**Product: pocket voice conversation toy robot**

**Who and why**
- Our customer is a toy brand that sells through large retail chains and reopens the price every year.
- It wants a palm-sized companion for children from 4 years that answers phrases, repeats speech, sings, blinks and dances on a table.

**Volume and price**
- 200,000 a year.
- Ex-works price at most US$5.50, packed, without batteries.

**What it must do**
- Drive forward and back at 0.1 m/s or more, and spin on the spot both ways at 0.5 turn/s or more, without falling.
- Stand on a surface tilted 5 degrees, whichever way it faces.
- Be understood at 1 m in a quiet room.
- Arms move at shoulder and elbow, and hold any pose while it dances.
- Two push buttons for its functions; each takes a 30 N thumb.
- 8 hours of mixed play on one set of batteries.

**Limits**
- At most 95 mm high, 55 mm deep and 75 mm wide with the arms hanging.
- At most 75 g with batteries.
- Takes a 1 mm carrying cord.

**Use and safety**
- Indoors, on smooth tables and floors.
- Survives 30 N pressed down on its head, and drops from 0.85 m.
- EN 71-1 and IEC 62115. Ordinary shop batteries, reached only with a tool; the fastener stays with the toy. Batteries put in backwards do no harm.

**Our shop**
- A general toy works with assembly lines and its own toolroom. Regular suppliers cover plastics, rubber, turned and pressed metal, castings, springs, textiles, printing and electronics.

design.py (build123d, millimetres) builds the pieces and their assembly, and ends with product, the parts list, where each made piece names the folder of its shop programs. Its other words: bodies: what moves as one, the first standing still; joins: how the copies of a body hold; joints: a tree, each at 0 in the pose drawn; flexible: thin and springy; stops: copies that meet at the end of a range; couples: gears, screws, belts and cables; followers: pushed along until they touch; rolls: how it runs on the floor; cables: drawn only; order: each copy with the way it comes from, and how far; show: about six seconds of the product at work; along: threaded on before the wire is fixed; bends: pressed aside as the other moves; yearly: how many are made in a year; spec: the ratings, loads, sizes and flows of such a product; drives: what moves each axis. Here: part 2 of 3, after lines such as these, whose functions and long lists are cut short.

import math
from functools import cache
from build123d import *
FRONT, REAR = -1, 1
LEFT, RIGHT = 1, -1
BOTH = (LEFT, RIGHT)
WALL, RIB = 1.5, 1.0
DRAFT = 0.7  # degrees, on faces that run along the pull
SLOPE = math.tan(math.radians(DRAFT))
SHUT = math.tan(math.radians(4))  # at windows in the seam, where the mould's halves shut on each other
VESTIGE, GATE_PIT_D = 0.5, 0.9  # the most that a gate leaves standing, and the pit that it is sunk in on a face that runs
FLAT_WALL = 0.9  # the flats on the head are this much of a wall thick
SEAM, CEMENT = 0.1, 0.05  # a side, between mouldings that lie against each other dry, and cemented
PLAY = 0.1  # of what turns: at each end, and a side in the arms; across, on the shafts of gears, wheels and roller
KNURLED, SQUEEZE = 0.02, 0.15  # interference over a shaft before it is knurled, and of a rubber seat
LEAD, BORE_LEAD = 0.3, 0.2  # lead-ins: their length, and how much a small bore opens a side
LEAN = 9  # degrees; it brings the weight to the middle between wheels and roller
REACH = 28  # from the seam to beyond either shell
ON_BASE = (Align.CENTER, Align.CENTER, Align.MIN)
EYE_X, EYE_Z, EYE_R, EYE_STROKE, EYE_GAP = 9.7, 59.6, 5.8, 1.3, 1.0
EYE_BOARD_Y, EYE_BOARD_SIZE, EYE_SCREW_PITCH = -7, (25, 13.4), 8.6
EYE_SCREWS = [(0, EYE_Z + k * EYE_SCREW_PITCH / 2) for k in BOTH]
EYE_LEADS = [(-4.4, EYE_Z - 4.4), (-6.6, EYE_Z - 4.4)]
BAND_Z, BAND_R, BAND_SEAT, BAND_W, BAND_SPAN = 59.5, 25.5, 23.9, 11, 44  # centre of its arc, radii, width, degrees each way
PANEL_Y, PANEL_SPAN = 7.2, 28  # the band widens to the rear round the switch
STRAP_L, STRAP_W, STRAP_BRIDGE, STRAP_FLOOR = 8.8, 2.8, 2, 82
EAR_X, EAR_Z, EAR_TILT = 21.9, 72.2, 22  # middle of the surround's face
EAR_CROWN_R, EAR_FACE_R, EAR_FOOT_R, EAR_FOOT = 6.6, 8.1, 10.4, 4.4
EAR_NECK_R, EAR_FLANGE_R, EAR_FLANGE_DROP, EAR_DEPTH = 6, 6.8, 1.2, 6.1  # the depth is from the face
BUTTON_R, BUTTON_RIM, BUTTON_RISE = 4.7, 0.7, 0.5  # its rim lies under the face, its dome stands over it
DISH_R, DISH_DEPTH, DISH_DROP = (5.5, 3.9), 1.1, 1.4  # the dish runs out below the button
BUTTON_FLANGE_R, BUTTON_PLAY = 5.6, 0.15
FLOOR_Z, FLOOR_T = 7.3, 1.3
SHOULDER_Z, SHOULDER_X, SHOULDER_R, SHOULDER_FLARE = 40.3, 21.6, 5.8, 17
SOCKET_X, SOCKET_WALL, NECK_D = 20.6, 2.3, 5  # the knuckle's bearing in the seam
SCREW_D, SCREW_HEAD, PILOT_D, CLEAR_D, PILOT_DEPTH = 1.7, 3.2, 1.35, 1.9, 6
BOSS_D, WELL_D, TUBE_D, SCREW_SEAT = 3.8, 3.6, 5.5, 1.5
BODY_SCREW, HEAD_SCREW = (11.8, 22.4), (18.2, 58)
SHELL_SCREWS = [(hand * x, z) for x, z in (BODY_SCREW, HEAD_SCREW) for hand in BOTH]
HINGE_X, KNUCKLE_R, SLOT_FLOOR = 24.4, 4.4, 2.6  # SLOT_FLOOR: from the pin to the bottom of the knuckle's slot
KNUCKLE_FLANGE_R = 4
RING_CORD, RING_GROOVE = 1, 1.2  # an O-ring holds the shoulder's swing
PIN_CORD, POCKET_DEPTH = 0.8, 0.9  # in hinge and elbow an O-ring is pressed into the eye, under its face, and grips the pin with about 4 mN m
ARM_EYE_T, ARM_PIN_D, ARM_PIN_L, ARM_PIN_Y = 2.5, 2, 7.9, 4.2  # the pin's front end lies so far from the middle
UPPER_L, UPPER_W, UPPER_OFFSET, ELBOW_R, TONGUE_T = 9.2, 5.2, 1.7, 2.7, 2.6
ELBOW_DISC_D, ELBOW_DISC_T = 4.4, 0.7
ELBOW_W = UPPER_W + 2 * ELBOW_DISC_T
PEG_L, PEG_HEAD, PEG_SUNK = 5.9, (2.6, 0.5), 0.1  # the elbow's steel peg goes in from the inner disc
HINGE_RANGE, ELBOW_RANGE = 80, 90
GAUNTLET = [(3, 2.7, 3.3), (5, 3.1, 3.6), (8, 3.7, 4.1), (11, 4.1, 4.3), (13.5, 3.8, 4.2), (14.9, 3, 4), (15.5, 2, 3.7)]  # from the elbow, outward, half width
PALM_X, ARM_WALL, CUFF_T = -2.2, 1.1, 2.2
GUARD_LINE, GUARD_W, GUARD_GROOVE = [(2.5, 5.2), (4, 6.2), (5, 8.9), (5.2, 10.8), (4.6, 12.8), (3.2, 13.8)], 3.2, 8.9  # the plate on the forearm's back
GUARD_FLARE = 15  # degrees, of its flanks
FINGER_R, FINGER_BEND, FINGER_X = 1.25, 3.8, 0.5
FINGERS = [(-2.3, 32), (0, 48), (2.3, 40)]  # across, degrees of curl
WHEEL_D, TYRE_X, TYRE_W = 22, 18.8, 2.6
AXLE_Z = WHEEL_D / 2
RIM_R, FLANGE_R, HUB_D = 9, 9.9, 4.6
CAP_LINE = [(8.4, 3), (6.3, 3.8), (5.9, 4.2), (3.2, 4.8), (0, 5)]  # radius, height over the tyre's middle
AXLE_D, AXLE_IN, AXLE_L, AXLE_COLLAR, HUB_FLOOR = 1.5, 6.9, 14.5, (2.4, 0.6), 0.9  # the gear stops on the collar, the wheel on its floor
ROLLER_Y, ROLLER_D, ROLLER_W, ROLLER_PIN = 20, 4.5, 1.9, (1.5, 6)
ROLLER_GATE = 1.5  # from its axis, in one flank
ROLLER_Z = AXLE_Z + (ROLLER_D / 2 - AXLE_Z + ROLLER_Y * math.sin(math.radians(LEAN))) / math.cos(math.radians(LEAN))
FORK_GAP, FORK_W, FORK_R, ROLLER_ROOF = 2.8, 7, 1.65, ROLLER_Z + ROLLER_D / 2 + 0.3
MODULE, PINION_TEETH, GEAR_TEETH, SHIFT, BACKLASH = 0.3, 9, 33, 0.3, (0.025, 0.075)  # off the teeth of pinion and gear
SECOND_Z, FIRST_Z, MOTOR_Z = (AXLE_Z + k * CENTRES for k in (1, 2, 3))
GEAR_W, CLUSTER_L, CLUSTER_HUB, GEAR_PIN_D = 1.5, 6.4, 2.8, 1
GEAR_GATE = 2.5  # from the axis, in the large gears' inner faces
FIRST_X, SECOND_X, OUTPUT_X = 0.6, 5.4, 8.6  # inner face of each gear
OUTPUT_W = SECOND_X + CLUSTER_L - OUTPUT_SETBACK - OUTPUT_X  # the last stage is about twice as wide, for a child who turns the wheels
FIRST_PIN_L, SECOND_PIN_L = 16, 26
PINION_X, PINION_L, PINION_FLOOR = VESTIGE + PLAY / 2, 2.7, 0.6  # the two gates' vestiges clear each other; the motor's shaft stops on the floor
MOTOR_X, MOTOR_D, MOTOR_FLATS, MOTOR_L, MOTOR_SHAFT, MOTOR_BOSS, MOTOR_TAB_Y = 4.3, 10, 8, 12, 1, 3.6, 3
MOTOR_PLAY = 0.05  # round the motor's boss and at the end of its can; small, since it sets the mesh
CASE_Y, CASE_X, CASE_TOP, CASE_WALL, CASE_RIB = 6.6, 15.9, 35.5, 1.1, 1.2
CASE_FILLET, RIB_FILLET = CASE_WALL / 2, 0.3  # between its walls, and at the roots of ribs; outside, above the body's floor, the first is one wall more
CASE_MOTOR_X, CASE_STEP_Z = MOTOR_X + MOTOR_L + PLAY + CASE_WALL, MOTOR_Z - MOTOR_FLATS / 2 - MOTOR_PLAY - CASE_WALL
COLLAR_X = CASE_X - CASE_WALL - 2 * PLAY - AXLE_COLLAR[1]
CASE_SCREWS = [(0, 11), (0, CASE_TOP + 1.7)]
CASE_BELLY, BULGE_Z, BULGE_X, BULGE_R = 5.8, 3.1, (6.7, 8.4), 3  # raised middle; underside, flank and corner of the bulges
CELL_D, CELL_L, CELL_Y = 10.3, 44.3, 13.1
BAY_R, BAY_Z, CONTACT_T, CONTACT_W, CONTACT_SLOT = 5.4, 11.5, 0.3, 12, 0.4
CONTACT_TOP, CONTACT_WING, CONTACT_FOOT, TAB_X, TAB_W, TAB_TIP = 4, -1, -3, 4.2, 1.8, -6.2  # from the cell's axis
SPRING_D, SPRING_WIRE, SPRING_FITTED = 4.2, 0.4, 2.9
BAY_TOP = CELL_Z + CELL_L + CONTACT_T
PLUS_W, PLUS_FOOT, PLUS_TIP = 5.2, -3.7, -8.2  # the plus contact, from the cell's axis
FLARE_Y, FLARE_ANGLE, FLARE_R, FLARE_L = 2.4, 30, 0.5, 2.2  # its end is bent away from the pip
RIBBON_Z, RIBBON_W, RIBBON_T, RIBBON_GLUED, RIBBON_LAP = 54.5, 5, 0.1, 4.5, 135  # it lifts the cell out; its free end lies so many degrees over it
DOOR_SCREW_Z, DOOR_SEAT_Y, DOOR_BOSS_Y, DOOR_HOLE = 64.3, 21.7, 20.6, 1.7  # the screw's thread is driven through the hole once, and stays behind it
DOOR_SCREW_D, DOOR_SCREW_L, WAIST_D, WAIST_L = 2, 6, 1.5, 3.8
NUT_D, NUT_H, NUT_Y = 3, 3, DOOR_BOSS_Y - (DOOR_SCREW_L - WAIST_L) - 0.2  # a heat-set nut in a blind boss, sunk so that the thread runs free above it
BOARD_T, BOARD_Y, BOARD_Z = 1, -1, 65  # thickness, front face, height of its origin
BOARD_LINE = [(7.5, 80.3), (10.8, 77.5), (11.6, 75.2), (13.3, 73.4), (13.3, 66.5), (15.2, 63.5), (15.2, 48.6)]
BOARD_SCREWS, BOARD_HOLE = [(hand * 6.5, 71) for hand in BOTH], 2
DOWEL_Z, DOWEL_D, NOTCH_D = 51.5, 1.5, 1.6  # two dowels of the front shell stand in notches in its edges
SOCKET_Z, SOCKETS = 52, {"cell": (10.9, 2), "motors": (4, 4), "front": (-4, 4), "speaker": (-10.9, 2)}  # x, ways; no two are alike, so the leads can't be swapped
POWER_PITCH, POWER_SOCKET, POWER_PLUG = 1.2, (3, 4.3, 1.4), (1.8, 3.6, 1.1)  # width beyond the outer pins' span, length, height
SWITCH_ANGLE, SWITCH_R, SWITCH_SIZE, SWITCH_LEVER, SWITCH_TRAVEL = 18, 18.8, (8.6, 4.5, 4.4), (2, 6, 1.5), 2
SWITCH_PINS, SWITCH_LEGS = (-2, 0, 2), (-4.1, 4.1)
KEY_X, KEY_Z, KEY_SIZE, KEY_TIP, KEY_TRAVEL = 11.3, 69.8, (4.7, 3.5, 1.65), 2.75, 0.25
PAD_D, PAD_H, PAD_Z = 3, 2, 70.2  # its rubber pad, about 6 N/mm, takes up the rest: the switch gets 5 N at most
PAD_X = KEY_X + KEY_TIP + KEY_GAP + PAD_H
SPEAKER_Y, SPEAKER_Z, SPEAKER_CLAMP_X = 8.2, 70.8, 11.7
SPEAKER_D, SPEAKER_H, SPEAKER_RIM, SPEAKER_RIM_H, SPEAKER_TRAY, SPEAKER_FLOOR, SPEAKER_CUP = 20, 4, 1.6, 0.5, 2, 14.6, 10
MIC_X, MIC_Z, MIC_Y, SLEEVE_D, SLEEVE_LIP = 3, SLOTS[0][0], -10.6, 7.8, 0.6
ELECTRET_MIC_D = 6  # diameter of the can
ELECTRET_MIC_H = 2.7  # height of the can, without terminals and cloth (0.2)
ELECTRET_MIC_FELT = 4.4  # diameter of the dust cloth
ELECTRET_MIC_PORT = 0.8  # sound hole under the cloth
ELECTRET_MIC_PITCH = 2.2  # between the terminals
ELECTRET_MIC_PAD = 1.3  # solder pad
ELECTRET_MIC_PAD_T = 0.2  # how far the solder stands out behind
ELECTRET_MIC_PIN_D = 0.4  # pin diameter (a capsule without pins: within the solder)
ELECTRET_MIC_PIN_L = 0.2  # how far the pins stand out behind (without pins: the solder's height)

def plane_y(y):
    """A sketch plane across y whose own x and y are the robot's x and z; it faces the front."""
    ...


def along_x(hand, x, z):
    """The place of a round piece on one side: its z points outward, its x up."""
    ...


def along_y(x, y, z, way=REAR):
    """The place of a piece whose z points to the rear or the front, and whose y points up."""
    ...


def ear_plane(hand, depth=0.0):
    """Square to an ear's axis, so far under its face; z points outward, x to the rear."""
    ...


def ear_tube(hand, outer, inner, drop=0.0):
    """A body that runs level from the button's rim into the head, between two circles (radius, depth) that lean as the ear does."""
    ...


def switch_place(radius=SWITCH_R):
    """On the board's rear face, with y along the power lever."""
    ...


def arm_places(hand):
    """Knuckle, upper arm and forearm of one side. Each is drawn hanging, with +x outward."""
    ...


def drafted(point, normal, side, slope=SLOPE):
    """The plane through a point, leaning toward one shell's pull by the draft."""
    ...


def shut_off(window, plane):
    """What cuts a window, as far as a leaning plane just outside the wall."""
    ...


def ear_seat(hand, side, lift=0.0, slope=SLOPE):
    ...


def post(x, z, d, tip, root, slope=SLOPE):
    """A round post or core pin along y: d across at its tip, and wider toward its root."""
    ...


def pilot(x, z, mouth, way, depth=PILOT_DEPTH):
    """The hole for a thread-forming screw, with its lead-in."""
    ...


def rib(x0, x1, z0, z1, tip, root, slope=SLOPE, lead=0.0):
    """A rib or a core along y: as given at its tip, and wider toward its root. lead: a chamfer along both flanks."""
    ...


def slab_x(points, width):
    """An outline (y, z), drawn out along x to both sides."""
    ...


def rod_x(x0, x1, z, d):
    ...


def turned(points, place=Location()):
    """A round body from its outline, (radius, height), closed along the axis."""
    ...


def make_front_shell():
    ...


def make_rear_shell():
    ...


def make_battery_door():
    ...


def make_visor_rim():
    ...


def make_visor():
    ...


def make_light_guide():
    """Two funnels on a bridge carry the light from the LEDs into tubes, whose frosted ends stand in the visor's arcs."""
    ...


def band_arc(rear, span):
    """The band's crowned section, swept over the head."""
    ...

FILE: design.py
def ear_surround(hand):
    place, bore = ear_plane(hand).location * Rot(0, 0, 90), BUTTON_R + BUTTON_PLAY
    with BuildPart() as ring:
        with BuildSketch(Plane(place * Plane.XZ.location)):
            with BuildLine():
                Spline((bore + 0.2, -BUTTON_RIM), (EAR_CROWN_R, 0), (EAR_FACE_R, -0.6), tangents=[(1, 0.9), (1, -1.2)])
                Polyline((EAR_FACE_R, -0.6), (EAR_FOOT_R, -EAR_FOOT), (0, -EAR_FOOT), (0, -BUTTON_RIM), (bore + 0.2, -BUTTON_RIM))
            make_face()
        revolve(axis=Axis(place.position, ear_plane(hand).z_dir))
        for side in (FRONT, REAR):
            split(bisect_by=ear_seat(hand, side, SEAM))
        add(ear_tube(hand, (EAR_NECK_R, 1.2), (EAR_NECK_R, EAR_DEPTH + 1)))  # neck and flange are trapped by the shells
        with BuildPart():
            add(ear_tube(hand, (EAR_FLANGE_R, 1), (EAR_FLANGE_R, EAR_DEPTH + 1), EAR_FLANGE_DROP))
            for side in (FRONT, REAR):
                split(bisect_by=ear_seat(hand, side, -FLAT_WALL * WALL - SEAM), keep=Keep.BOTTOM)
                split(bisect_by=ear_seat(hand, side, -FLAT_WALL * WALL - SEAM - RIB - 0.2))
        end = ear_plane(hand, EAR_DEPTH)
        for side in (FRONT, REAR):
            split(bisect_by=drafted(end.origin, end.z_dir, side))
    return ring.part


def ear_bore(hand):
    return ear_tube(hand, (BUTTON_R + BUTTON_PLAY + 0.09, BUTTON_RIM - 0.1), (BUTTON_R + BUTTON_PLAY, EAR_DEPTH + 0.5))


def ear_dish(hand):
    """The scoop below the button."""
    return turned([(DISH_R[1], -DISH_DEPTH), (DISH_R[0], 0.1)], ear_plane(hand).location * Pos(0, -hand * DISH_DROP, 0))


def band_windows(top):
    """The two strap holes and the power lever's slot, drawn out upward."""
    lever = (switch_place(BAND_R - 0.8) * Pos(0, 0, SWITCH_SIZE[2] / 2)).position
    with BuildPart() as windows:
        with BuildSketch(Plane.XY.offset(STRAP_FLOOR - 0.5)):
            SlotOverall(STRAP_L, STRAP_W)
            Rectangle(STRAP_BRIDGE, 2 * STRAP_W, mode=Mode.SUBTRACT)
            with Locations((lever.X, lever.Y)):
                Rectangle(SWITCH_LEVER[0] + SWITCH_TRAVEL + 0.7, SWITCH_LEVER[2] + 0.4)
        extrude(amount=top - STRAP_FLOOR)
    return windows.part


def make_headband():
    with BuildPart() as band:
        add(band_arc(PANEL_Y, BAND_SPAN))
        for hand in BOTH:  # the switch panel ends short of the ears
            add(Pos(0, 0, BAND_Z) * Rot(0, hand * PANEL_SPAN, 0) * rib(0, hand * 20, 0, 40, BAND_W / 2, PANEL_Y + 1, 0.2), mode=Mode.SUBTRACT)
        for hand in BOTH:
            add(ear_surround(hand))
            add(ear_bore(hand), mode=Mode.SUBTRACT)
            add(ear_dish(hand), mode=Mode.SUBTRACT)
        add(band_windows(BAND_Z + BAND_R + 1), mode=Mode.SUBTRACT)
    return band.part


def button_room():
    """The button is cored out from behind."""
    return ear_tube(LEFT, (BUTTON_R - RIB - 0.1, BUTTON_RIM + 0.6), (BUTTON_R - RIB, EAR_DEPTH + RIB + 0.1))


def make_ear_button():
    """Drawn in the left ear; it slides along x."""
    with BuildPart() as button:
        with BuildSketch(Plane(ear_plane(LEFT).location * Plane.XZ.location)):
            with BuildLine():
                RadiusArc((0, BUTTON_RISE), (BUTTON_R - 0.08, -BUTTON_RIM), 9.5)
                Polyline((BUTTON_R - 0.08, -BUTTON_RIM), (0, -BUTTON_RIM), (0, BUTTON_RISE))
            make_face()
        revolve(axis=Axis(ear_plane(LEFT).origin, ear_plane(LEFT).z_dir))
        add(ear_tube(LEFT, (BUTTON_R - 0.08, BUTTON_RIM), (BUTTON_R, EAR_DEPTH)))
        add(ear_tube(LEFT, (BUTTON_FLANGE_R, EAR_DEPTH), (BUTTON_FLANGE_R, EAR_DEPTH + RIB)))
        add(button_room(), mode=Mode.SUBTRACT)
        with BuildPart():  # the hollow stem that carries the pad
            stem = PAD_D + 0.2
            with BuildSketch(Plane.YZ.offset(PAD_X)):
                with Locations((0, PAD_Z - stem / 2)):
                    SlotOverall(2 * stem, stem, rotation=90)
            extrude(amount=EAR_X + 1 - PAD_X, taper=-DRAFT)
            add(rod_x(PAD_X, EAR_X + 1, PAD_Z, stem - 2 * RIB), mode=Mode.SUBTRACT)
            add(ear_tube(LEFT, (BUTTON_R - 0.5, BUTTON_RIM + 0.2), (BUTTON_R - 0.5, 2 * EAR_DEPTH)), mode=Mode.INTERSECT)
    return button.part


# ---------------------------------------------------------------- arms

PIN_PLACE = along_y(0, -ARM_PIN_Y, 0)  # the shoulder pin's front end, in the knuckle
PEG_PLACE = along_x(RIGHT, ELBOW_W / 2 - UPPER_OFFSET - PEG_SUNK, -UPPER_L)  # the top of the peg's head, in the upper arm
HINGE_POCKET, ELBOW_POCKET = along_y(0, -ARM_EYE_T / 2, 0, FRONT), along_x(RIGHT, TONGUE_T / 2, 0)  # their mouths, in upper arm and forearm


def ring_bore(length, place):
    """The bore of an eye, down from the face that has the O-ring's pocket."""
    r, pocket = (ARM_PIN_D + PLAY) / 2, ARM_PIN_D / 2 + PIN_CORD - SQUEEZE
    return turned([(r + BORE_LEAD, -length), (r, LEAD - length), (r, -POCKET_DEPTH), (pocket, -POCKET_DEPTH), (pocket, -LEAD), (pocket + BORE_LEAD, 0)], place)


def pin_hole(reach=1.0):
    """The shoulder pin stops on a step in the far cheek."""
    r, step = (ARM_PIN_D - KNURLED) / 2, ARM_PIN_D / 2 - 2 * BORE_LEAD
    return turned([(r + BORE_LEAD / 2, -reach), (r + BORE_LEAD / 2, 0), (r, LEAD), (r, ARM_PIN_L), (step, ARM_PIN_L), (step, ARM_PIN_Y + KNUCKLE_R + 0.1)], PIN_PLACE)


def make_knuckle():
    base = SOCKET_X + PLAY - HINGE_X
    flange, neck = base - SOCKET_WALL - 2 * PLAY, NECK_D / 2
    with BuildPart() as knuckle:
        with BuildSketch():
            with BuildLine():
                Polyline((0, KNUCKLE_R), (base + 0.08, KNUCKLE_R), (base, neck), (flange, neck), (flange - 0.04, KNUCKLE_FLANGE_R),
                         (flange - RIB, KNUCKLE_FLANGE_R), (flange - RIB - 0.1, 0), (KNUCKLE_R, 0))
                CenterArc((0, 0), KNUCKLE_R, 0, 90)
            make_face()
        revolve(axis=Axis.X)
        with BuildSketch(Plane.YZ.offset(-SLOT_FLOOR)):  # the slot, with draft from its middle
            waist, end = ARM_EYE_T / 2 + PLAY, KNUCKLE_R + 1
            with BuildLine():
                Polyline(*[(y * (waist + SLOPE * abs(z)), z) for y in BOTH for z in (-y * end, 0, y * end)], close=True)
            make_face()
        extrude(amount=2 * KNUCKLE_R, mode=Mode.SUBTRACT)
        add(pin_hole(), mode=Mode.SUBTRACT)
    return knuckle.part


def elbow_hole(reach=1.0):
    """Counterbore, lead-in and shank for the peg; it is blind under the outer disc."""
    r, seat, depth = (ARM_PIN_D - KNURLED) / 2, PEG_HEAD[0] / 2 + CEMENT, PEG_HEAD[1]
    return turned([(r, -PEG_L - PLAY), (r, -depth - LEAD), (r + BORE_LEAD / 2, -depth), (seat, -depth), (seat, reach)], PEG_PLACE)


def make_upper_arm():
    small, large, top = SLOT_FLOOR - 0.01, KNUCKLE_R - 0.1, 180 - HINGE_RANGE
    corner = math.degrees(math.acos(small / large))
    polar = lambda r, a: (r * math.cos(math.radians(a)), r * math.sin(math.radians(a)))
    with BuildPart() as arm:
        with BuildSketch(Plane.XZ):  # the eye: its two flats meet the slot's floor at the ends of the range
            with BuildLine():
                Line(polar(large, 180 + corner), polar(small, 180))
                ThreePointArc(polar(small, 180), polar(small, 90 + top / 2), polar(small, top))
                Line(polar(small, top), polar(large, top - corner))
                ThreePointArc(polar(large, top - corner), polar(large, -45), polar(large, 180 + corner))
            make_face()
            with Locations((UPPER_OFFSET, -KNUCKLE_R + 0.5)):
                Rectangle(UPPER_W - 0.1, 3.6)
        extrude(amount=ARM_EYE_T / 2, both=True)
        chamfer(arm.edges().filter_by(lambda e: abs(e.center().Y) > ARM_EYE_T / 4), LEAD)
        add(ring_bore(ARM_EYE_T, HINGE_POCKET), mode=Mode.SUBTRACT)
        with BuildPart() as block:
            with BuildSketch(Plane.YZ.offset(UPPER_OFFSET)):
                with Locations((0, -(KNUCKLE_R + 0.15 + UPPER_L) / 2)):
                    Rectangle(2 * ELBOW_R - 0.3, UPPER_L - KNUCKLE_R - 0.15)
                with Locations((0, -UPPER_L)):
                    Circle(ELBOW_R)
            extrude(amount=UPPER_W / 2, both=True)
            fillet(block.edges().filter_by(Axis.X, reverse=True).filter_by(lambda e: e.center().Z < -KNUCKLE_R - 0.5), 0.3)
        with BuildPart() as discs:
            add(rod_x(UPPER_OFFSET - ELBOW_W / 2, UPPER_OFFSET + ELBOW_W / 2, -UPPER_L, ELBOW_DISC_D))
            fillet(discs.edges().filter_by(GeomType.CIRCLE), 0.3)
        with Locations((UPPER_OFFSET, 0, -UPPER_L)):  # the elbow's fork
            Box(TONGUE_T + 2 * PLAY, 4 * ELBOW_R, 2 * (ELBOW_R + PLAY), mode=Mode.SUBTRACT)
        add(elbow_hole(), mode=Mode.SUBTRACT)
    return arm.part


def gauntlet(rows, inset=0.0, palm=PALM_X):
    with BuildPart() as cuff:
        for reach, out, half in rows:
            out, half = out - inset, half - inset
            with BuildSketch(Plane.XY.offset(-reach)):
                with BuildLine():
                    Spline((palm, -half), (0.45 * out, -0.88 * half), (out, 0), (0.45 * out, 0.88 * half), (palm, half), tangents=[(1, 0.03), (-1, 0.03)])
                    Line((palm, half), (palm, -half))
                make_face()
        loft()
    return cuff.part


def finger(across, curl):
    """It leaves the cuff's end and curls toward the palm."""
    knuckle = Pos(FINGER_X - FINGER_BEND, across, -GAUNTLET[-1][0])
    with BuildPart() as digit:
        with BuildSketch(Plane(knuckle * Rot(0, -12, 0))):
            with Locations((FINGER_BEND, 0)):
                Circle(FINGER_R)
        revolve(axis=Axis(knuckle.position, (0, 1, 0)), revolution_arc=curl + 12)
        add(knuckle * Rot(0, curl, 0) * Pos(FINGER_BEND, 0, 0) * Solid.make_sphere(FINGER_R, angle1=-90, angle2=0))
    return digit.part


def forearm(hand):
    cuff, r = GAUNTLET[0][0], ELBOW_R + PLAY - 0.01
    with BuildPart() as arm:
        add(gauntlet(GAUNTLET))
        with BuildPart() as guard:
            with BuildSketch(Plane.XZ):
                with BuildLine():
                    Spline(*[(x, -reach) for x, reach in GUARD_LINE])
                    Polyline((GUARD_LINE[-1][0], -GUARD_LINE[-1][1]), (1.5, -GUARD_LINE[-1][1]), (1.5, -GUARD_LINE[0][1]), (GUARD_LINE[0][0], -GUARD_LINE[0][1]))
                make_face()
                with Locations((GUARD_LINE[2][0] + 0.1, -GUARD_GROOVE)):
                    Rectangle(0.8, 0.8, rotation=45, mode=Mode.SUBTRACT)
            extrude(amount=GUARD_W, both=True)
            crest, flare = GUARD_LINE[3][0], math.tan(math.radians(GUARD_FLARE))
            with BuildSketch():
                with BuildLine():
                    Polyline(*[(x, side * (GUARD_W / 2 + flare * (crest - x))) for side in BOTH for x in (0, crest + 1)[::side]], close=True)
                make_face()
            extrude(amount=-GAUNTLET[-1][0], mode=Mode.INTERSECT)
        add([finger(hand * across, curl) for across, curl in FINGERS])
        with BuildPart() as tongue:  # its heel and its front edge end the elbow's range
            with BuildSketch(Plane.YZ):
                with BuildLine():
                    Polyline((0, r), (hand * (r - 0.3), r), (hand * (r - 0.3), -cuff - 0.5), (-hand * r, -cuff - 0.5), (-hand * r, 0))
                    ThreePointArc((-hand * r, 0), (-hand * r * math.sqrt(0.5), r * math.sqrt(0.5)), (0, r))
                make_face()
            extrude(amount=TONGUE_T / 2, both=True)
            chamfer(tongue.edges().filter_by(Axis.X, reverse=True), LEAD)
        fillet(arm.edges().filter_by(Axis.Y).filter_by(lambda e: abs(e.center().Z + cuff) < 0.01 and abs(abs(e.center().X) - TONGUE_T / 2) < 0.01), 0.25)
        add(ring_bore(TONGUE_T, ELBOW_POCKET), mode=Mode.SUBTRACT)
        add(palm_pocket(), mode=Mode.SUBTRACT)
    return arm.part


def palm_pocket(inset=ARM_WALL):
    """The forearm is cored out from its inner side."""
    low, high = GAUNTLET[0][0] + CUFF_T - ARM_WALL + inset, GAUNTLET[-1][0] - inset
    with BuildPart() as pocket:
        add(gauntlet(GAUNTLET, inset, PALM_X - 0.5))
        split(bisect_by=Plane((PALM_X, 0, -low), z_dir=(-0.05, 0, -1)))
        split(bisect_by=Plane((PALM_X, 0, -high), z_dir=(-0.1, 0, 1)))
    return pocket.part


def make_left_forearm():
    return forearm(LEFT)


def make_right_forearm():
    return forearm(RIGHT)


def peg_outline():
    """Chamfered at its tip, with the top of its head on z = 0."""
    r, (across, high) = ARM_PIN_D / 2, PEG_HEAD
    return [(r - LEAD, -PEG_L), (r, LEAD - PEG_L), (r, -high), (across / 2, -high), (across / 2, -0.1), (across / 2 - 0.1, 0)]


def make_elbow_peg():
    return turned(peg_outline())


def pin_outline(d, length, lead=LEAD):
    r = d / 2
    return [(r - lead, 0), (r, lead), (r, length - lead), (r - lead, length)]


def steel_pin(d, length, lead=LEAD):
    return turned(pin_outline(d, length, lead))


def make_shoulder_pin():
    return steel_pin(ARM_PIN_D, ARM_PIN_L)


# ---------------------------------------------------------------- drive

def gear_outline(teeth):
    """Involute teeth of 20 degrees, with round roots. A tooth points along x; opposite its own, a pinion of odd number has the gap for the next gear's."""
    pinion = teeth == PINION_TEETH
    shift, pitch = SHIFT if pinion else -SHIFT, MODULE * teeth / 2
    angle = math.radians(20)
    base, root, tip = pitch * math.cos(angle), pitch - MODULE * (1.25 - shift), pitch + MODULE * (shift + (0.9 if pinion else 1))
    involute = lambda r: math.tan(a := math.acos(min(base / r, 1))) - a
    half = lambda r: (MODULE * (math.pi / 2 + 2 * shift * math.tan(angle)) - BACKLASH[not pinion]) / (2 * pitch) + involute(pitch) - involute(r)
    foot = root + 0.35 * MODULE
    radii = (base, (base + tip) / 2, tip)
    with BuildSketch() as outline:
        with BuildLine():
            for k in range(teeth):
                middle = 2 * math.pi * k / teeth
                at = lambda r, a: (r * math.cos(middle + a), r * math.sin(middle + a))
                for way in BOTH:
                    Line(at(foot, way * half(base)), at(base, way * half(base)))
                    ThreePointArc(*[at(r, way * half(r)) for r in radii])
                Line(at(tip, -half(tip)), at(tip, half(tip)))
                ThreePointArc(at(foot, half(base)), at(root, math.pi / teeth), at(foot, 2 * math.pi / teeth - half(base)))
        make_face()
    return outline.sketch


def gear_bore(d, stop, mouth):
    """A bore along z, with a lead-in at its mouth."""
    return turned([(d / 2, stop), (d / 2, mouth + math.copysign(LEAD, stop - mouth)), (d / 2 + BORE_LEAD, mouth)])


def gate_pit(radius, face, out):
    """In a face across z that looks up (out = 1) or down (-1)."""
    return turned([(GATE_PIT_D / 2 - 0.05, -out * VESTIGE), (GATE_PIT_D / 2, out * 0.1)], Pos(radius, 0, face))


def make_motor_pinion():
    with BuildPart() as pinion:
        extrude(gear_outline(PINION_TEETH), amount=PINION_L)
        add(gear_bore(MOTOR_SHAFT - KNURLED, PINION_FLOOR, PINION_L), mode=Mode.SUBTRACT)
    return pinion.part


def make_cluster_gear():
    with BuildPart() as cluster:
        extrude(gear_outline(GEAR_TEETH), amount=GEAR_W)
        extrude(gear_outline(PINION_TEETH), amount=CLUSTER_L)
        Cone(1.9, 1.85, CLUSTER_HUB, align=ON_BASE)  # it backs the pinion's teeth
        add(gear_bore(GEAR_PIN_D + PLAY, CLUSTER_L, 0), mode=Mode.SUBTRACT)
        add(gate_pit(GEAR_GATE, 0, -1), mode=Mode.SUBTRACT)
    return cluster.part


def make_output_gear():
    length, rim = COLLAR_X - OUTPUT_X, MODULE * GEAR_TEETH / 2 - 1.4
    with BuildPart() as gear:
        extrude(gear_outline(GEAR_TEETH), amount=OUTPUT_W)
        add(turned([(rim - 0.05, GEAR_W), (rim, OUTPUT_W)]), mode=Mode.SUBTRACT)
        Cone(1.95, 1.85, length, align=ON_BASE)
        add(gear_bore(AXLE_D - KNURLED, 0, length), mode=Mode.SUBTRACT)
        add(gate_pit(GEAR_GATE, 0, -1), mode=Mode.SUBTRACT)
    return gear.part


def axle_outline():
    r, collar, low = AXLE_D / 2, AXLE_COLLAR[0] / 2, COLLAR_X - AXLE_IN
    high = low + AXLE_COLLAR[1]
    return [(r - BORE_LEAD, 0), (r, LEAD), (r, low), (collar, low), (collar, high), (r, high), (r, AXLE_L - LEAD), (r - BORE_LEAD, AXLE_L)]


def make_half_axle():
    return turned(axle_outline())


def case_prism(side, low, inset=0.0):
    """The outline of one gearbox half with its bulges run down to a level, drawn out with draft. An inset one starts as far beyond the seam."""
    foot = BULGE_X[0] + (BULGE_X[1] - BULGE_X[0]) * (CASE_BELLY - low) / (CASE_BELLY - BULGE_Z)
    line = [(BULGE_X[0], CASE_BELLY), (foot, low), (CASE_X, low), (CASE_X, CASE_STEP_Z - (CASE_MOTOR_X - CASE_X)), (CASE_MOTOR_X, CASE_STEP_Z), (CASE_MOTOR_X, CASE_TOP)]
    with BuildPart() as prism:
        with BuildSketch(plane_y(-side * inset)):
            with BuildLine():
                Polyline(*line, *[(-x, z) for x, z in line[::-1]], close=True)
            make_face()
            if inset:
                offset(amount=(SLOPE - 1) * inset, kind=Kind.INTERSECTION)
        extrude(amount=-side * CASE_Y, taper=DRAFT)
    return prism.part


def case_form(side):
    """The outside of one gearbox half. Only its two bulges and raised middle show."""
    deep, low, r, hidden = CASE_Y, BULGE_Z, BULGE_R, drafted((0, 0, FLOOR_Z + FLOOR_T), (0, 0, 1), side)
    with BuildPart() as form:
        add(case_prism(side, 0))
        split(bisect_by=hidden, keep=Keep.BOTTOM)
        with BuildSketch(Plane.YZ):
            with BuildLine():
                Polyline((side * (deep + 0.01), low + r + SLOPE * deep), (side * (deep + 1), CASE_TOP + 1), (-side, CASE_TOP + 1), (-side, low), (side * (deep - r), low + SLOPE * deep))
                RadiusArc((side * (deep - r), low + SLOPE * deep), (side * (deep + 0.01), low + r + SLOPE * deep), -side * (r + 0.01))
            make_face()
        extrude(amount=REACH, both=True, mode=Mode.INTERSECT)
        with BuildPart() as upper:
            add(case_prism(side, 0))
            split(bisect_by=hidden)
            fillet(upper.edges().filter_by(lambda e: side * e.center().Y > PLAY and e.center().Z > AXLE_Z), CASE_FILLET + CASE_WALL)
    return form.part


def case_hollow(side):
    """The room between the walls, with all its corners rounded."""
    inset = CASE_WALL + CASE_FILLET
    with BuildPart() as room:
        add(case_prism(side, BULGE_Z, inset))
        back_face = room.faces().sort_by(Axis((0, 0, 0), (0, side, 0)))[-1]
        fillet(back_face.edges().group_by(Axis.Z)[0], BULGE_R - inset)
        offset(amount=CASE_FILLET)
    return room.part


def motor_can(gap=0.0):
    with BuildSketch() as can:
        Circle(MOTOR_D / 2 + gap)
        Rectangle(MOTOR_FLATS + 2 * gap, 2 * MOTOR_D, mode=Mode.INTERSECT)
    return can.sketch


def case_outside(side):
    with BuildPart() as form:
        add(case_form(side))
        add(post(*CASE_SCREWS[1], BOSS_D + 0.5, side * (CASE_Y - 0.3 if side == FRONT else SCREW_SEAT), 0))
        for hand in BOTH:  # the shells' bosses pass through and locate the case
            add(post(hand * BODY_SCREW[0], BODY_SCREW[1], (BOSS_D if side == FRONT else TUBE_D) + 0.3, side * (CASE_Y - WALL), side * REACH), mode=Mode.SUBTRACT)
        if side == REAR:
            add(post(*CASE_SCREWS[0], WELL_D, SCREW_SEAT, REACH), mode=Mode.SUBTRACT)
            add([post(x, z, CLEAR_D, -1, SCREW_SEAT + 0.5, 0) for x, z in CASE_SCREWS], mode=Mode.SUBTRACT)
    return form.part


def case_ribs(side):
    """Ribs and screw boss, with round roots on the back and top walls."""
    tip, root, end = -side * PLAY, side * (CASE_Y - 0.5), FIRST_X + CLUSTER_L + PLAY
    ribs = [(end, FIRST_PIN_L / 2 + CASE_RIB - 0.3, FIRST_Z - 1.6, FIRST_Z + 1.6),  # end of the first pin
            (SECOND_X + CLUSTER_L + PLAY, SECOND_PIN_L / 2 + CASE_RIB - 0.4, SECOND_Z - 1.6, SECOND_Z + 1.6),  # end of the second pin
            (OUTPUT_X - 2 * PLAY - CASE_RIB, OUTPUT_X - 2 * PLAY, BULGE_Z, AXLE_Z + 2.4),  # inner bearing of the axle
            (MOTOR_X - PLAY - CASE_RIB, MOTOR_X - PLAY, MOTOR_Z - 3.4, CASE_TOP),  # the motor's nose
            (end, end + CASE_RIB, FIRST_Z, CASE_TOP)]  # its cradle
    thrust = [(PLAY - FIRST_X, FIRST_X - PLAY, FIRST_Z),  # the cluster gears' faces run on these, so their roots stay square
              *[(hand * (SECOND_X - PLAY - CASE_RIB), hand * (SECOND_X - PLAY), SECOND_Z) for hand in BOTH]]
    start, deep, top, far = 2 * LEAD, CASE_Y - CASE_WALL + 0.01, CASE_TOP - CASE_WALL + 0.01, CASE_TOP + 2
    walls = slab_x([(side * y, z) for y, z in ((start, top - SLOPE * start), (deep, top - SLOPE * deep), (deep, 0), (REACH, 0), (REACH, far), (start, far))], 2 * REACH)
    with BuildPart() as frame:
        add([rib(hand * x0, hand * x1, z0, z1, tip, root, 0.009, LEAD + PLAY) for x0, x1, z0, z1 in ribs for hand in BOTH])
        add(post(*CASE_SCREWS[0], BOSS_D if side == FRONT else TUBE_D, tip, root))
        add(walls)
        inner = frame.edges().filter_by(lambda e: 2 * start < side * e.center().Y < CASE_Y and abs(e.center().X) < CASE_X)
        fillet(inner.filter_by(lambda e: walls.distance_to(e.center()) < 0.001), RIB_FILLET)
        add([rib(x0, x1, z - 2, z + 2, tip, root, 0.009, LEAD + PLAY) for x0, x1, z in thrust])
    return frame.part

def case_room(side):
    """Its ribs have half-round seats, which carry axles, pins and motors."""
    window = MOTOR_TAB_Y + 0.9
    with BuildPart() as room:
        add(case_hollow(side))
        add(case_ribs(side), mode=Mode.SUBTRACT)
        if side == FRONT:
            add([pilot(x, z, 0, FRONT, CASE_Y - 1.3) for x, z in CASE_SCREWS])
        for z, length in ((FIRST_Z, FIRST_PIN_L), (SECOND_Z, SECOND_PIN_L)):
            add(rod_x(-length / 2 - SEAM, length / 2 + SEAM, z, GEAR_PIN_D))
        for hand in BOTH:
            axle_end, motor_end = (drafted((hand * wall, side * window, 0), (hand, 0, 0), side, SHUT) for wall in (CASE_X, CASE_MOTOR_X))
            add(shut_off(rod_x(hand * AXLE_IN, hand * (CASE_X + 1), AXLE_Z, AXLE_D + PLAY), axle_end))
            boss_seat = rod_x(hand * (MOTOR_X - 2), hand * (CASE_MOTOR_X + 1), MOTOR_Z, MOTOR_BOSS + MOTOR_PLAY)
            terminals = rib(hand * (MOTOR_X + MOTOR_L - 1), hand * (CASE_MOTOR_X + 1), MOTOR_Z - 0.8, MOTOR_Z + 0.8, side * window, -side, SHUT)
            add([boss_seat, terminals])
            extrude(along_x(hand, MOTOR_X - MOTOR_PLAY, MOTOR_Z) * motor_can(0.02), amount=MOTOR_L + MOTOR_PLAY)
            split(bisect_by=motor_end, keep=Keep.BOTTOM)
    return room.part


def case_half(side):
    with BuildPart() as case:
        add(case_outside(side))
        add(case_room(side), mode=Mode.SUBTRACT)
    return case.part


def make_gearbox_front():
    return case_half(FRONT)


def make_gearbox_rear():
    return case_half(REAR)


def make_wheel():
    """Drawn about the tyre's middle plane, with z outward. The web and hub are."""
    half, hub_in, hub_out = TYRE_W / 2, CASE_X + 0.25 - TYRE_X, AXLE_IN + AXLE_L - TYRE_X
    bore = (AXLE_D - KNURLED) / 2
    with BuildPart() as wheel:
        with BuildSketch(Plane.XZ):
            with BuildLine():
                Polyline((bore + 0.3, hub_in), (HUB_D / 2, hub_in), (HUB_D / 2, -half - 0.9), (FLANGE_R, -half - 0.9), (FLANGE_R, -half), (RIM_R, -half),
                         (RIM_R, half - 0.2), (RIM_R - 0.3, half + PLAY), (RIM_R - RIB, half + PLAY), (RIM_R - RIB, 0.2 - half),
                         (HUB_D / 2 - 0.3, 0.2 - half), (HUB_D / 2 - 0.4, hub_out + HUB_FLOOR), (0, hub_out + HUB_FLOOR), (0, hub_out), (bore, hub_out), (bore, hub_in + 0.3), close=True)
            make_face()
        revolve(axis=Axis.Z)
    return wheel.part


def make_tyre():
    half, seat = TYRE_W / 2, RIM_R - SQUEEZE
    with BuildPart() as tyre:
        with BuildSketch(Plane.XZ):
            with BuildLine():
                Polyline((AXLE_Z - half, half), (seat, half), (seat, -half), (AXLE_Z - half, -half))
                ThreePointArc((AXLE_Z - half, -half), (AXLE_Z, 0), (AXLE_Z - half, half))
            make_face()
        revolve(axis=Axis.Z)
    return tyre.part


def make_hub_cap():
    under, spigot = TYRE_W / 2 + PLAY, RIM_R - RIB - CEMENT
    with BuildPart() as cap:
        with BuildSketch(Plane.XZ):
            with BuildLine():
                ThreePointArc((FLANGE_R, under + 0.6), CAP_LINE[0], CAP_LINE[1])
                Line(CAP_LINE[1], CAP_LINE[2])
                Spline(*CAP_LINE[2:], tangents=[(-1, 0.35), (-1, 0)])
                Polyline(CAP_LINE[-1], (0, CAP_LINE[-1][1] - 1.1), (CAP_LINE[3][0], CAP_LINE[3][1] - 1.1), (spigot - RIB - 0.1, under + 0.9),
                         (spigot - RIB, -0.6), (spigot - 0.3, -0.6), (spigot, -0.3), (spigot, under), (FLANGE_R, under), (FLANGE_R, under + 0.6))
            make_face()
        revolve(axis=Axis.Z)
    return cap.part


def make_tail_roller():
    bore, half, r = (ROLLER_PIN[0] + PLAY) / 2, ROLLER_W / 2, ROLLER_D / 2
    with BuildPart() as roller:
        with BuildSketch(Plane.XZ):
            with BuildLine():
                Polyline((r - 0.7, half), (bore + BORE_LEAD, half), (bore, half - LEAD), (bore, LEAD - half), (bore + BORE_LEAD, -half), (r - 0.7, -half))
                ThreePointArc((r - 0.7, -half), (r, 0), (r - 0.7, half))
            make_face()
        revolve(axis=Axis.Z)
        add(gate_pit(ROLLER_GATE, half, 1), mode=Mode.SUBTRACT)
    return roller.part


def make_roller_pin():
    return steel_pin(*ROLLER_PIN)


# ---------------------------------------------------------------- electrics

CONTACT_LINE = [(-CONTACT_W / 2, CONTACT_TOP), (-CONTACT_W / 2, CONTACT_WING), (TAB_W / 2 - TAB_X - 1.2, CONTACT_WING), (TAB_W / 2 - TAB_X, CONTACT_FOOT), (TAB_X - TAB_W / 2, CONTACT_FOOT),
                (TAB_X - TAB_W / 2, TAB_TIP), (TAB_X + TAB_W / 2, TAB_TIP), (TAB_X + TAB_W / 2, CONTACT_WING), (CONTACT_W / 2, CONTACT_WING), (CONTACT_W / 2, CONTACT_TOP)]
CONTACT_EYE, CONTACT_EYE_D, CONTACT_CORNER = (TAB_X, TAB_TIP + 1), 0.8, 0.3


PLUS_EYE = (0, PLUS_TIP + 1)


def plus_line(end):
    """The plus contact's outline, as far as end."""
    side = [(TAB_W / 2, PLUS_TIP), (TAB_W / 2, PLUS_FOOT), (PLUS_W / 2, PLUS_FOOT), (PLUS_W / 2, end)]
    return [(-x, y) for x, y in side[::-1]] + side


def make_plus_contact():
    bend = Axis((0, FLARE_Y, CONTACT_T + FLARE_R), (1, 0, 0))
    with BuildPart() as contact:
        with BuildSketch() as blank:
            with BuildLine():
                Polyline(*plus_line(FLARE_Y), close=True)
            make_face()
            fillet(blank.vertices().filter_by(lambda v: v.Y < 0), CONTACT_CORNER)
            with Locations(PLUS_EYE):
                Circle(CONTACT_EYE_D / 2, mode=Mode.SUBTRACT)
        extrude(amount=CONTACT_T)
        edge = contact.faces().sort_by(Axis.Y)[-1]
        revolve(edge, bend, FLARE_ANGLE)
        extrude(edge.rotate(bend, FLARE_ANGLE), amount=FLARE_L)
        fillet(contact.edges().filter_by(lambda e: e.length < 2 * CONTACT_T).sort_by(Axis.Y)[-2:], CONTACT_CORNER)
    return contact.part


def make_cell_ribbon():
    """Glued to one wall of the bay, it passes under the cell and lies over it."""
    with BuildPart() as ribbon:
        with BuildSketch():
            with BuildLine():
                for r in (BAY_R, BAY_R - RIBBON_T):
                    CenterArc((0, 0), r, 180, 180 + RIBBON_LAP)
                    Line((-r, 0), (-r - SLOPE * RIBBON_GLUED, RIBBON_GLUED))
                Line((-BAY_R - SLOPE * RIBBON_GLUED, RIBBON_GLUED), (RIBBON_T - BAY_R - SLOPE * RIBBON_GLUED, RIBBON_GLUED))
                Line(*[Vector(r, 0).rotate(Axis.Z, RIBBON_LAP) for r in (BAY_R, BAY_R - RIBBON_T)])
            make_face()
        extrude(amount=RIBBON_W / 2, both=True)
    return ribbon.part


def make_cell_contact():
    with BuildPart() as contact:
        with BuildSketch() as blank:
            with BuildLine():
                Polyline(*CONTACT_LINE, close=True)
            make_face()
            fillet(blank.vertices(), CONTACT_CORNER)
            with Locations(CONTACT_EYE):
                Circle(CONTACT_EYE_D / 2, mode=Mode.SUBTRACT)
        extrude(amount=CONTACT_T)
    return contact.part


def make_cell_spring():
    with BuildPart() as spring:
        Cylinder(SPRING_D / 2, SPRING_FITTED, align=ON_BASE)
        Cylinder(SPRING_D / 2 - SPRING_WIRE, SPRING_FITTED, align=ON_BASE, mode=Mode.SUBTRACT)
    return spring.part


MAIN_BOARD = along_y(0, BOARD_Y, BOARD_Z)
EYE_BOARD = along_y(0, EYE_BOARD_Y + BOARD_T, EYE_Z, FRONT)
BOARD_NOTCHES = [(hand * BOARD_LINE[-1][0], DOWEL_Z - BOARD_Z) for hand in BOTH]
BOARD_OUTLINE = [(x, z - BOARD_Z) for x, z in BOARD_LINE] + [(-x, z - BOARD_Z) for x, z in BOARD_LINE[::-1]]
PIN_HOLE, LEG_HOLE, LEAD_HOLE = 0.8, 1.3, 0.8


def on_board(place):
    """Where a place on the main board lies in the board's own plane."""
    at = (MAIN_BOARD.inverse() * place).position
    return at.X, at.Y


def make_main_board():
    with BuildPart() as board:
        with BuildSketch():
            with BuildLine():
                Polyline(*BOARD_OUTLINE, close=True)
            make_face()
            with Locations(*[on_board(Pos(x, 0, z)) for x, z in BOARD_SCREWS]):
                Circle(BOARD_HOLE / 2, mode=Mode.SUBTRACT)
            with Locations(*BOARD_NOTCHES):
                Circle(NOTCH_D / 2, mode=Mode.SUBTRACT)
            for offsets, d in ((SWITCH_PINS, PIN_HOLE), (SWITCH_LEGS, LEG_HOLE)):
                with Locations(*[on_board(switch_place() * Pos(x, 0, 0)) for x in offsets]):
                    Circle(d / 2, mode=Mode.SUBTRACT)
        extrude(amount=BOARD_T)
    return board.part


def make_eye_board():
    with BuildPart() as board:
        with BuildSketch():
            Rectangle(*EYE_BOARD_SIZE)
            for points, d in ((EYE_SCREWS, BOARD_HOLE), (EYE_LEADS, LEAD_HOLE)):
                with Locations(*[(x, z - EYE_Z) for x, z in points]):
                    Circle(d / 2, mode=Mode.SUBTRACT)
        extrude(amount=BOARD_T)
    return board.part


def make_microphone_sleeve():
    outer, bore, lip, top = SLEEVE_D / 2, (ELECTRET_MIC_D - SQUEEZE) / 2, ELECTRET_MIC_FELT / 2 + 0.2, SLEEVE_LIP + ELECTRET_MIC_H
    with BuildPart() as sleeve:
        with BuildSketch(Plane.XZ):
            with BuildLine():
                Polyline((lip, 0), (outer - LEAD, 0), (outer, LEAD), (outer, top), (bore + LEAD, top), (bore, top - LEAD), (bore, SLEEVE_LIP), (lip, SLEEVE_LIP), close=True)
            make_face()
        revolve(axis=Axis.Z)
    return sleeve.part


# ---------------------------------------------------------------- bought parts

def cross_recess(top, size):
    with BuildPart() as cross:
        with BuildSketch(Plane.XY.offset(top)):
            Rectangle(size, size / 4)
            Rectangle(size / 4, size)
        extrude(amount=-size / 2)
    return cross.part


def make_tapping_screw(length, washer=0.0):
    with BuildPart() as screw:
        add(turned([(0.15, -length), (SCREW_D / 2, 1.36 - length), (SCREW_D / 2, 0), (SCREW_HEAD / 2, 0), (SCREW_HEAD / 2, 0.8), (1.1, 1.4)]))
        if washer:
            Cylinder(washer / 2, 0.4, align=ON_BASE)
        add(cross_recess(1.4, 1.8), mode=Mode.SUBTRACT)
    return screw.part


def make_door_screw():
    with BuildPart() as screw:
        r, waist = DOOR_SCREW_D / 2, WAIST_D / 2
        add(turned([(waist, -DOOR_SCREW_L), (r, 0.25 - DOOR_SCREW_L), (r, -WAIST_L), (waist, -WAIST_L), (waist, 0), (2, 0), (2, 0.7), (1.2, 1.6)]))
        add(cross_recess(1.6, 2.1), mode=Mode.SUBTRACT)
    return screw.part


def make_door_nut():
    with BuildPart() as nut:
        with BuildSketch():
            Circle(NUT_D / 2)
            Circle(DOOR_SCREW_D / 2, mode=Mode.SUBTRACT)
        extrude(amount=-NUT_H)
    return nut.part


def make_ear_pad():
    return turned([(PAD_D / 2 - 0.25, -PAD_H), (PAD_D / 2, 0)])


def make_o_ring(bore, cord):
    with BuildPart() as ring:
        Torus((bore + cord) / 2, cord / 2)
    return ring.part


def make_cell():
    r = CELL_D / 2
    return turned([(r - 0.4, 0), (r, 0.5), (r, CELL_L - 1.7), (r - 0.4, CELL_L - 1.2), (1.85, CELL_L - 1.2), (1.85, CELL_L)])


def make_motor():
    """The can's front lies on z = 0, the shaft points to -z."""
    with BuildPart() as motor:
        extrude(motor_can(), amount=MOTOR_L)
        with Locations((0, 0, -0.8)):
            Cylinder(MOTOR_BOSS / 2, MOTOR_L + 1.6, align=ON_BASE)
        with Locations(*[(0, hand * MOTOR_TAB_Y, MOTOR_L) for hand in BOTH]):
            Box(0.3, 1.1, 2, align=ON_BASE)
        with Locations((0, 0, -1)):
            Cylinder(MOTOR_SHAFT / 2 + 0.02, MOTOR_L + 1, align=ON_BASE, mode=Mode.SUBTRACT)
    return motor.part


def make_motor_shaft():
    return steel_pin(MOTOR_SHAFT, MOTOR_X - PINION_X - PINION_FLOOR + MOTOR_L - PLAY, 0.1)


def make_power_switch():
    """On the board at z = 0; the lever points to +y."""
    with BuildPart() as body:
        Box(*SWITCH_SIZE, align=ON_BASE)
        with Locations((0, SWITCH_SIZE[1] / 2, SWITCH_SIZE[2] / 2)):
            Box(SWITCH_LEVER[0] + SWITCH_TRAVEL, 2, SWITCH_LEVER[2] + 0.1, mode=Mode.SUBTRACT)
        for offsets, size in ((SWITCH_PINS, (0.6, 0.4)), (SWITCH_LEGS, (0.3, 1.1))):
            with Locations(*[(x, 0, -1) for x in offsets]):
                Box(*size, 3)
    return body.part


def make_power_lever():
    wide, long, thick = SWITCH_LEVER
    top = SWITCH_SIZE[1] / 2 + long
    with BuildPart() as lever:
        with BuildSketch(Plane.XY.offset(SWITCH_SIZE[2] / 2)):
            with Locations((0, top - (long + 0.95) / 2)):
                Rectangle(wide, long + 0.95)
            with Locations((0, top)):
                Rectangle(0.8, 0.8, rotation=45, mode=Mode.SUBTRACT)
        extrude(amount=thick / 2, both=True)
    return lever.part


def make_ear_switch():
    """On the board at z = 0; the plunger points to +y."""
    with BuildPart() as body:
        Box(*KEY_SIZE, align=ON_BASE)
        with Locations(*[(x * 2.6, y * 0.85, 0) for x in BOTH for y in BOTH]):
            Box(1.2, 0.6, 0.15, align=ON_BASE)
        with Locations((0, KEY_SIZE[1] / 2, KEY_SIZE[2] / 2)):
            Box(2.7, 2 * (0.8 + KEY_TRAVEL), 1.05, mode=Mode.SUBTRACT)
    return body.part


def make_ear_plunger():
    with BuildPart() as plunger:
        with Locations((0, KEY_TIP, KEY_SIZE[2] / 2)):
            Box(2.6, KEY_TIP - KEY_SIZE[1] / 2 + 0.8, 1, align=(Align.CENTER, Align.MAX, Align.CENTER))
    return plunger.part


def make_socket(ways):
    """JST SH, side entry: on the board at z = 0, with its mouth to -y."""
    with BuildPart() as socket:
        with Locations((0, -0.45, 0)):
            Box(ways + 2, 4.25, 2.9, align=ON_BASE)
        with Locations((0, -2.6, 1.5)):
            Box(ways + 1, 6, 1.9, mode=Mode.SUBTRACT)
        with Locations((0, -2.6, 2.5)):  # the key
            Box(0.6, 6, 0.4, mode=Mode.SUBTRACT)
        with Locations(*[(k - (ways - 1) / 2, 2, 0) for k in range(ways)]):
            Box(0.2, 1, 0.2, align=ON_BASE)
    return socket.part


def make_plug(ways):
    with BuildPart() as plug:
        with Locations((0, -1.1, 1.5)):
            Box(ways + 1.04, 3, 1.9)
        with Locations((0, -1.1, 2.5)):
            Box(0.6, 3, 0.4)
        with Locations((0, -3.6, 1.5)):
            Box(ways + 2, 2, 2.6)
    return plug.part


def power_plug_form(ways, ribs):
    """JST ACH: the plug is pressed in from above, with its wires to -y and its key to +x."""
    wide, long, thick = POWER_PLUG[0] + (ways - 1) * POWER_PITCH, *POWER_PLUG[1:]
    with BuildPart() as plug:
        with Locations((0, (long - POWER_SOCKET[1]) / 2, POWER_SOCKET[2] - thick)):
            Box(wide + ribs, long, thick, align=ON_BASE)
            with Locations((wide / 2, long / 4, 0)):
                Box(0.6, 0.8, thick, align=ON_BASE)
    return plug.part


def make_power_socket(ways):
    with BuildPart() as socket:
        Box(POWER_SOCKET[0] + (ways - 1) * POWER_PITCH, *POWER_SOCKET[1:], align=ON_BASE)
        add(power_plug_form(ways, 0), mode=Mode.SUBTRACT)
    return socket.part


def make_power_plug(ways):
    return power_plug_form(ways, 0.04)


def make_speaker_basket():
    a, b, g = SPEAKER_D / 2 - SPEAKER_RIM - 0.8, SPEAKER_FLOOR / 2, -SPEAKER_RIM_H
    with BuildPart() as basket:
        add(turned([(b, -SPEAKER_TRAY), (a, g), (SPEAKER_D / 2, g), (SPEAKER_D / 2, g - 0.5), (a + 0.5, g - 0.5), (b + 0.4, -SPEAKER_TRAY - 0.5)]))
        with PolarLocations((SPEAKER_CUP + SPEAKER_FLOOR) / 4, 6):
            Cylinder(0.8, 20, mode=Mode.SUBTRACT)
        with Locations((0, 0, -SPEAKER_H)):
            Cylinder(SPEAKER_CUP / 2, SPEAKER_H - SPEAKER_TRAY, align=ON_BASE)  # the magnet in its cup
        fillet(basket.edges().group_by(Axis.Z)[0], 0.5)
    return basket.part


def make_speaker_cone():
    a, g, c, low = SPEAKER_D / 2 - SPEAKER_RIM, -SPEAKER_RIM_H, SPEAKER_CUP * 0.36, 0.6 - SPEAKER_TRAY
    line = [(0, low + 0.9), (c / 2, low + 0.7), (c, low), (a - 2.2, g), (a - 0.02, g)]
    return turned(line + [(r, z + 0.25) for r, z in line[::-1]])


def make_speaker_gasket():
    with BuildPart() as gasket:
        with BuildSketch():
            Circle(SPEAKER_D / 2)
            Circle(SPEAKER_D / 2 - SPEAKER_RIM, mode=Mode.SUBTRACT)
        extrude(amount=-SPEAKER_RIM_H)
    return gasket.part


def make_speaker_terminals():
    with BuildPart() as terminals:
        with Locations((0, -(SPEAKER_FLOOR + SPEAKER_CUP) / 4, -SPEAKER_TRAY - 1.1)):
            Box(3.8, 1.7, 0.6, align=ON_BASE)
            with Locations((-1, 0, 0), (1, 0, 0)):
                Cylinder(0.7, 0.4)  # solder
    return terminals.part


def make_electret_mic_can():
    with BuildPart() as can:
        Cylinder(ELECTRET_MIC_D / 2, ELECTRET_MIC_H, align=(Align.CENTER, Align.CENTER, Align.MIN))
        fillet(can.edges().group_by(Axis.Z)[-1], 0.25)
        fillet(can.edges().group_by(Axis.Z)[0], 0.15)  # the edge is rolled over the board
        Cylinder(ELECTRET_MIC_D / 2 - 0.6, 0.2, align=(Align.CENTER, Align.CENTER, Align.MIN), mode=Mode.SUBTRACT)
        with Locations((0, 0, 0.2)):
            Cylinder(ELECTRET_MIC_D / 2 - 0.2, ELECTRET_MIC_H - 0.4, align=(Align.CENTER, Align.CENTER, Align.MIN), mode=Mode.SUBTRACT)
        with Locations((0, 0, ELECTRET_MIC_H)):
            Cylinder(ELECTRET_MIC_PORT / 2, 1, mode=Mode.SUBTRACT)
    return can.part


def make_electret_mic_cloth():
    with BuildPart() as cloth:
        with Locations((0, 0, ELECTRET_MIC_H)):
            Cylinder(ELECTRET_MIC_FELT / 2, 0.2, align=(Align.CENTER, Align.CENTER, Align.MIN))
    return cloth.part


def make_electret_mic_board():
    with BuildPart() as board:
        with Locations((0, 0, 0.2)):
            Cylinder(ELECTRET_MIC_D / 2 - 0.2, 0.4, align=(Align.CENTER, Align.CENTER, Align.MIN))
    return board.part


def make_electret_mic_terminals():
    with BuildPart() as terminals:
        with Locations((-ELECTRET_MIC_PITCH / 2, 0, 0.2), (ELECTRET_MIC_PITCH / 2, 0, 0.2)):
            Cylinder(ELECTRET_MIC_PAD / 2, ELECTRET_MIC_PAD_T + 0.2, align=(Align.CENTER, Align.CENTER, Align.MAX))
            Cylinder(ELECTRET_MIC_PIN_D / 2, ELECTRET_MIC_PIN_L + 0.2, align=(Align.CENTER, Align.CENTER, Align.MAX))
        with Locations((ELECTRET_MIC_PITCH / 2, 0, 0.2)):  # the track that joins ground to the can
            Box(ELECTRET_MIC_D / 2 - 0.6 - ELECTRET_MIC_PITCH / 2, ELECTRET_MIC_PAD / 2, 0.05, align=(Align.MIN, Align.CENTER, Align.MAX))
    return terminals.part


# ---------------------------------------------------------------- the robot

ARMS = {hand: arm_places(hand) for hand in BOTH}
KNUCKLES = {hand: ARMS[hand][0] * Rot(90 - 90 * hand, 0, 0) for hand in BOTH}  # both pins go in from the front
SPEAKER = along_y(0, SPEAKER_Y, SPEAKER_Z)
SOCKET_PLACES = {name: along_y(x, BOARD_Y + BOARD_T, SOCKET_Z) for name, (x, _) in SOCKETS.items()}
MICROPHONE = along_y(MIC_X, MIC_Y + SLEEVE_LIP + ELECTRET_MIC_H, MIC_Z, FRONT) * Rot(0, 0, 180)  # its plus pad lies to the robot's left, its ground pad to the right
ROLLER = Pos(0, ROLLER_Y, 0) * along_x(LEFT, 0, ROLLER_Z)
STANCE = Pos(0, 0, AXLE_Z) * Rot(-LEAN, 0, 0) * Pos(0, 0, -AXLE_Z)

if __name__ == "__main__":
    screw, long_screw, washer_screw = make_tapping_screw(6), make_tapping_screw(12), make_tapping_screw(5, washer=5)
    knuckle, upper_arm, elbow_peg, shoulder_pin = make_knuckle(), make_upper_arm(), make_elbow_peg(), make_shoulder_pin()
    motor, motor_shaft, pinion, cluster, output_gear, axle = make_motor(), make_motor_shaft(), make_motor_pinion(), make_cluster_gear(), make_output_gear(), make_half_axle()
    wheel, tyre, hub_cap, ear_button, ear_switch, ear_plunger = make_wheel(), make_tyre(), make_hub_cap(), make_ear_button(), make_ear_switch(), make_ear_plunger()
    shoulder_ring, pin_ring = make_o_ring(NECK_D, RING_CORD), Pos(0, 0, PIN_CORD / 2 - POCKET_DEPTH) * make_o_ring(ARM_PIN_D, PIN_CORD)
    ear_pad = make_ear_pad()
    assembly = Compound(children=[
        STANCE * make_front_shell(),  # Front shell-1
        STANCE * make_rear_shell(),  # Rear shell-1
        *[STANCE * along_y(x, SCREW_SEAT, z) * screw for x, z in SHELL_SCREWS],  # Shell screw
        STANCE * make_battery_door(),  # Battery door-1
        STANCE * along_y(0, DOOR_SEAT_Y, DOOR_SCREW_Z) * make_door_screw(),  # Door screw-1
        STANCE * along_y(0, NUT_Y, DOOR_SCREW_Z) * make_door_nut(),  # Door nut-1
        STANCE * make_visor_rim(),  # Visor rim-1
        STANCE * make_visor(),  # Visor-1
        STANCE * make_light_guide(),  # Light guide-1
        STANCE * EYE_BOARD * make_eye_board(),  # Eye board-1
        *[STANCE * along_y(x, EYE_BOARD_Y + BOARD_T, z) * long_screw for x, z in EYE_SCREWS],  # Eye screw
        STANCE * make_headband(),  # Headband-1
        *[STANCE * Rot(0, 0, 90 - 90 * hand) * ear_button for hand in BOTH],  # Ear button
        *[STANCE * along_x(hand, PAD_X, PAD_Z) * ear_pad for hand in BOTH],  # Ear pad
        *[STANCE * KNUCKLES[hand] * knuckle for hand in BOTH],  # Knuckle
        *[STANCE * KNUCKLES[hand] * PIN_PLACE * shoulder_pin for hand in BOTH],  # Shoulder pin
        *[STANCE * along_x(hand, SOCKET_X - SOCKET_WALL + RING_GROOVE / 2, SHOULDER_Z) * shoulder_ring for hand in BOTH],  # Shoulder ring
        *[STANCE * ARMS[hand][1] * upper_arm for hand in BOTH],  # Upper arm
        *[STANCE * ARMS[hand][1] * HINGE_POCKET * pin_ring for hand in BOTH],  # Hinge ring
        *[STANCE * ARMS[hand][1] * PEG_PLACE * elbow_peg for hand in BOTH],  # Elbow peg
        *[STANCE * ARMS[hand][2] * ELBOW_POCKET * pin_ring for hand in BOTH],  # Elbow ring
        STANCE * ARMS[LEFT][2] * make_left_forearm(),  # Left forearm-1
        STANCE * ARMS[RIGHT][2] * make_right_forearm(),  # Right forearm-1
        STANCE * make_gearbox_front(),  # Gearbox front-1
        STANCE * make_gearbox_rear(),  # Gearbox rear-1
        *[STANCE * along_y(x, SCREW_SEAT, z) * screw for x, z in CASE_SCREWS],  # Gearbox screw
        *[STANCE * along_x(hand, MOTOR_X, MOTOR_Z) * motor for hand in BOTH],  # Motor
        *[STANCE * along_x(hand, PINION_X + PINION_FLOOR, MOTOR_Z) * motor_shaft for hand in BOTH],  # Motor shaft
        *[STANCE * along_x(hand, PINION_X, MOTOR_Z) * pinion for hand in BOTH],  # Motor pinion
        STANCE * along_x(LEFT, -FIRST_PIN_L / 2, FIRST_Z) * steel_pin(GEAR_PIN_D, FIRST_PIN_L, 0.1),  # First gear pin-1
        STANCE * along_x(LEFT, -SECOND_PIN_L / 2, SECOND_Z) * steel_pin(GEAR_PIN_D, SECOND_PIN_L, 0.1),  # Second gear pin-1
        *[STANCE * along_x(hand, x, z) * cluster for x, z in ((FIRST_X, FIRST_Z), (SECOND_X, SECOND_Z)) for hand in BOTH],  # Cluster gear
        *[STANCE * along_x(hand, OUTPUT_X, AXLE_Z) * output_gear for hand in BOTH],  # Output gear
        *[STANCE * along_x(hand, AXLE_IN, AXLE_Z) * axle for hand in BOTH],  # Half axle
        *[STANCE * along_x(hand, TYRE_X, AXLE_Z) * wheel for hand in BOTH],  # Wheel
        *[STANCE * along_x(hand, TYRE_X, AXLE_Z) * tyre for hand in BOTH],  # Tyre
        *[STANCE * along_x(hand, TYRE_X, AXLE_Z) * hub_cap for hand in BOTH],  # Hub cap
        STANCE * ROLLER * make_tail_roller(),  # Tail roller-1
        STANCE * ROLLER * Pos(0, 0, FORK_W / 2 - PLAY - ROLLER_PIN[1]) * make_roller_pin(),  # Roller pin-1
        STANCE * Pos(0, CELL_Y, BAY_Z) * make_cell_contact(),  # Cell contact-1
        STANCE * Pos(0, CELL_Y, BAY_TOP - CONTACT_T) * make_plus_contact(),  # Plus contact-1
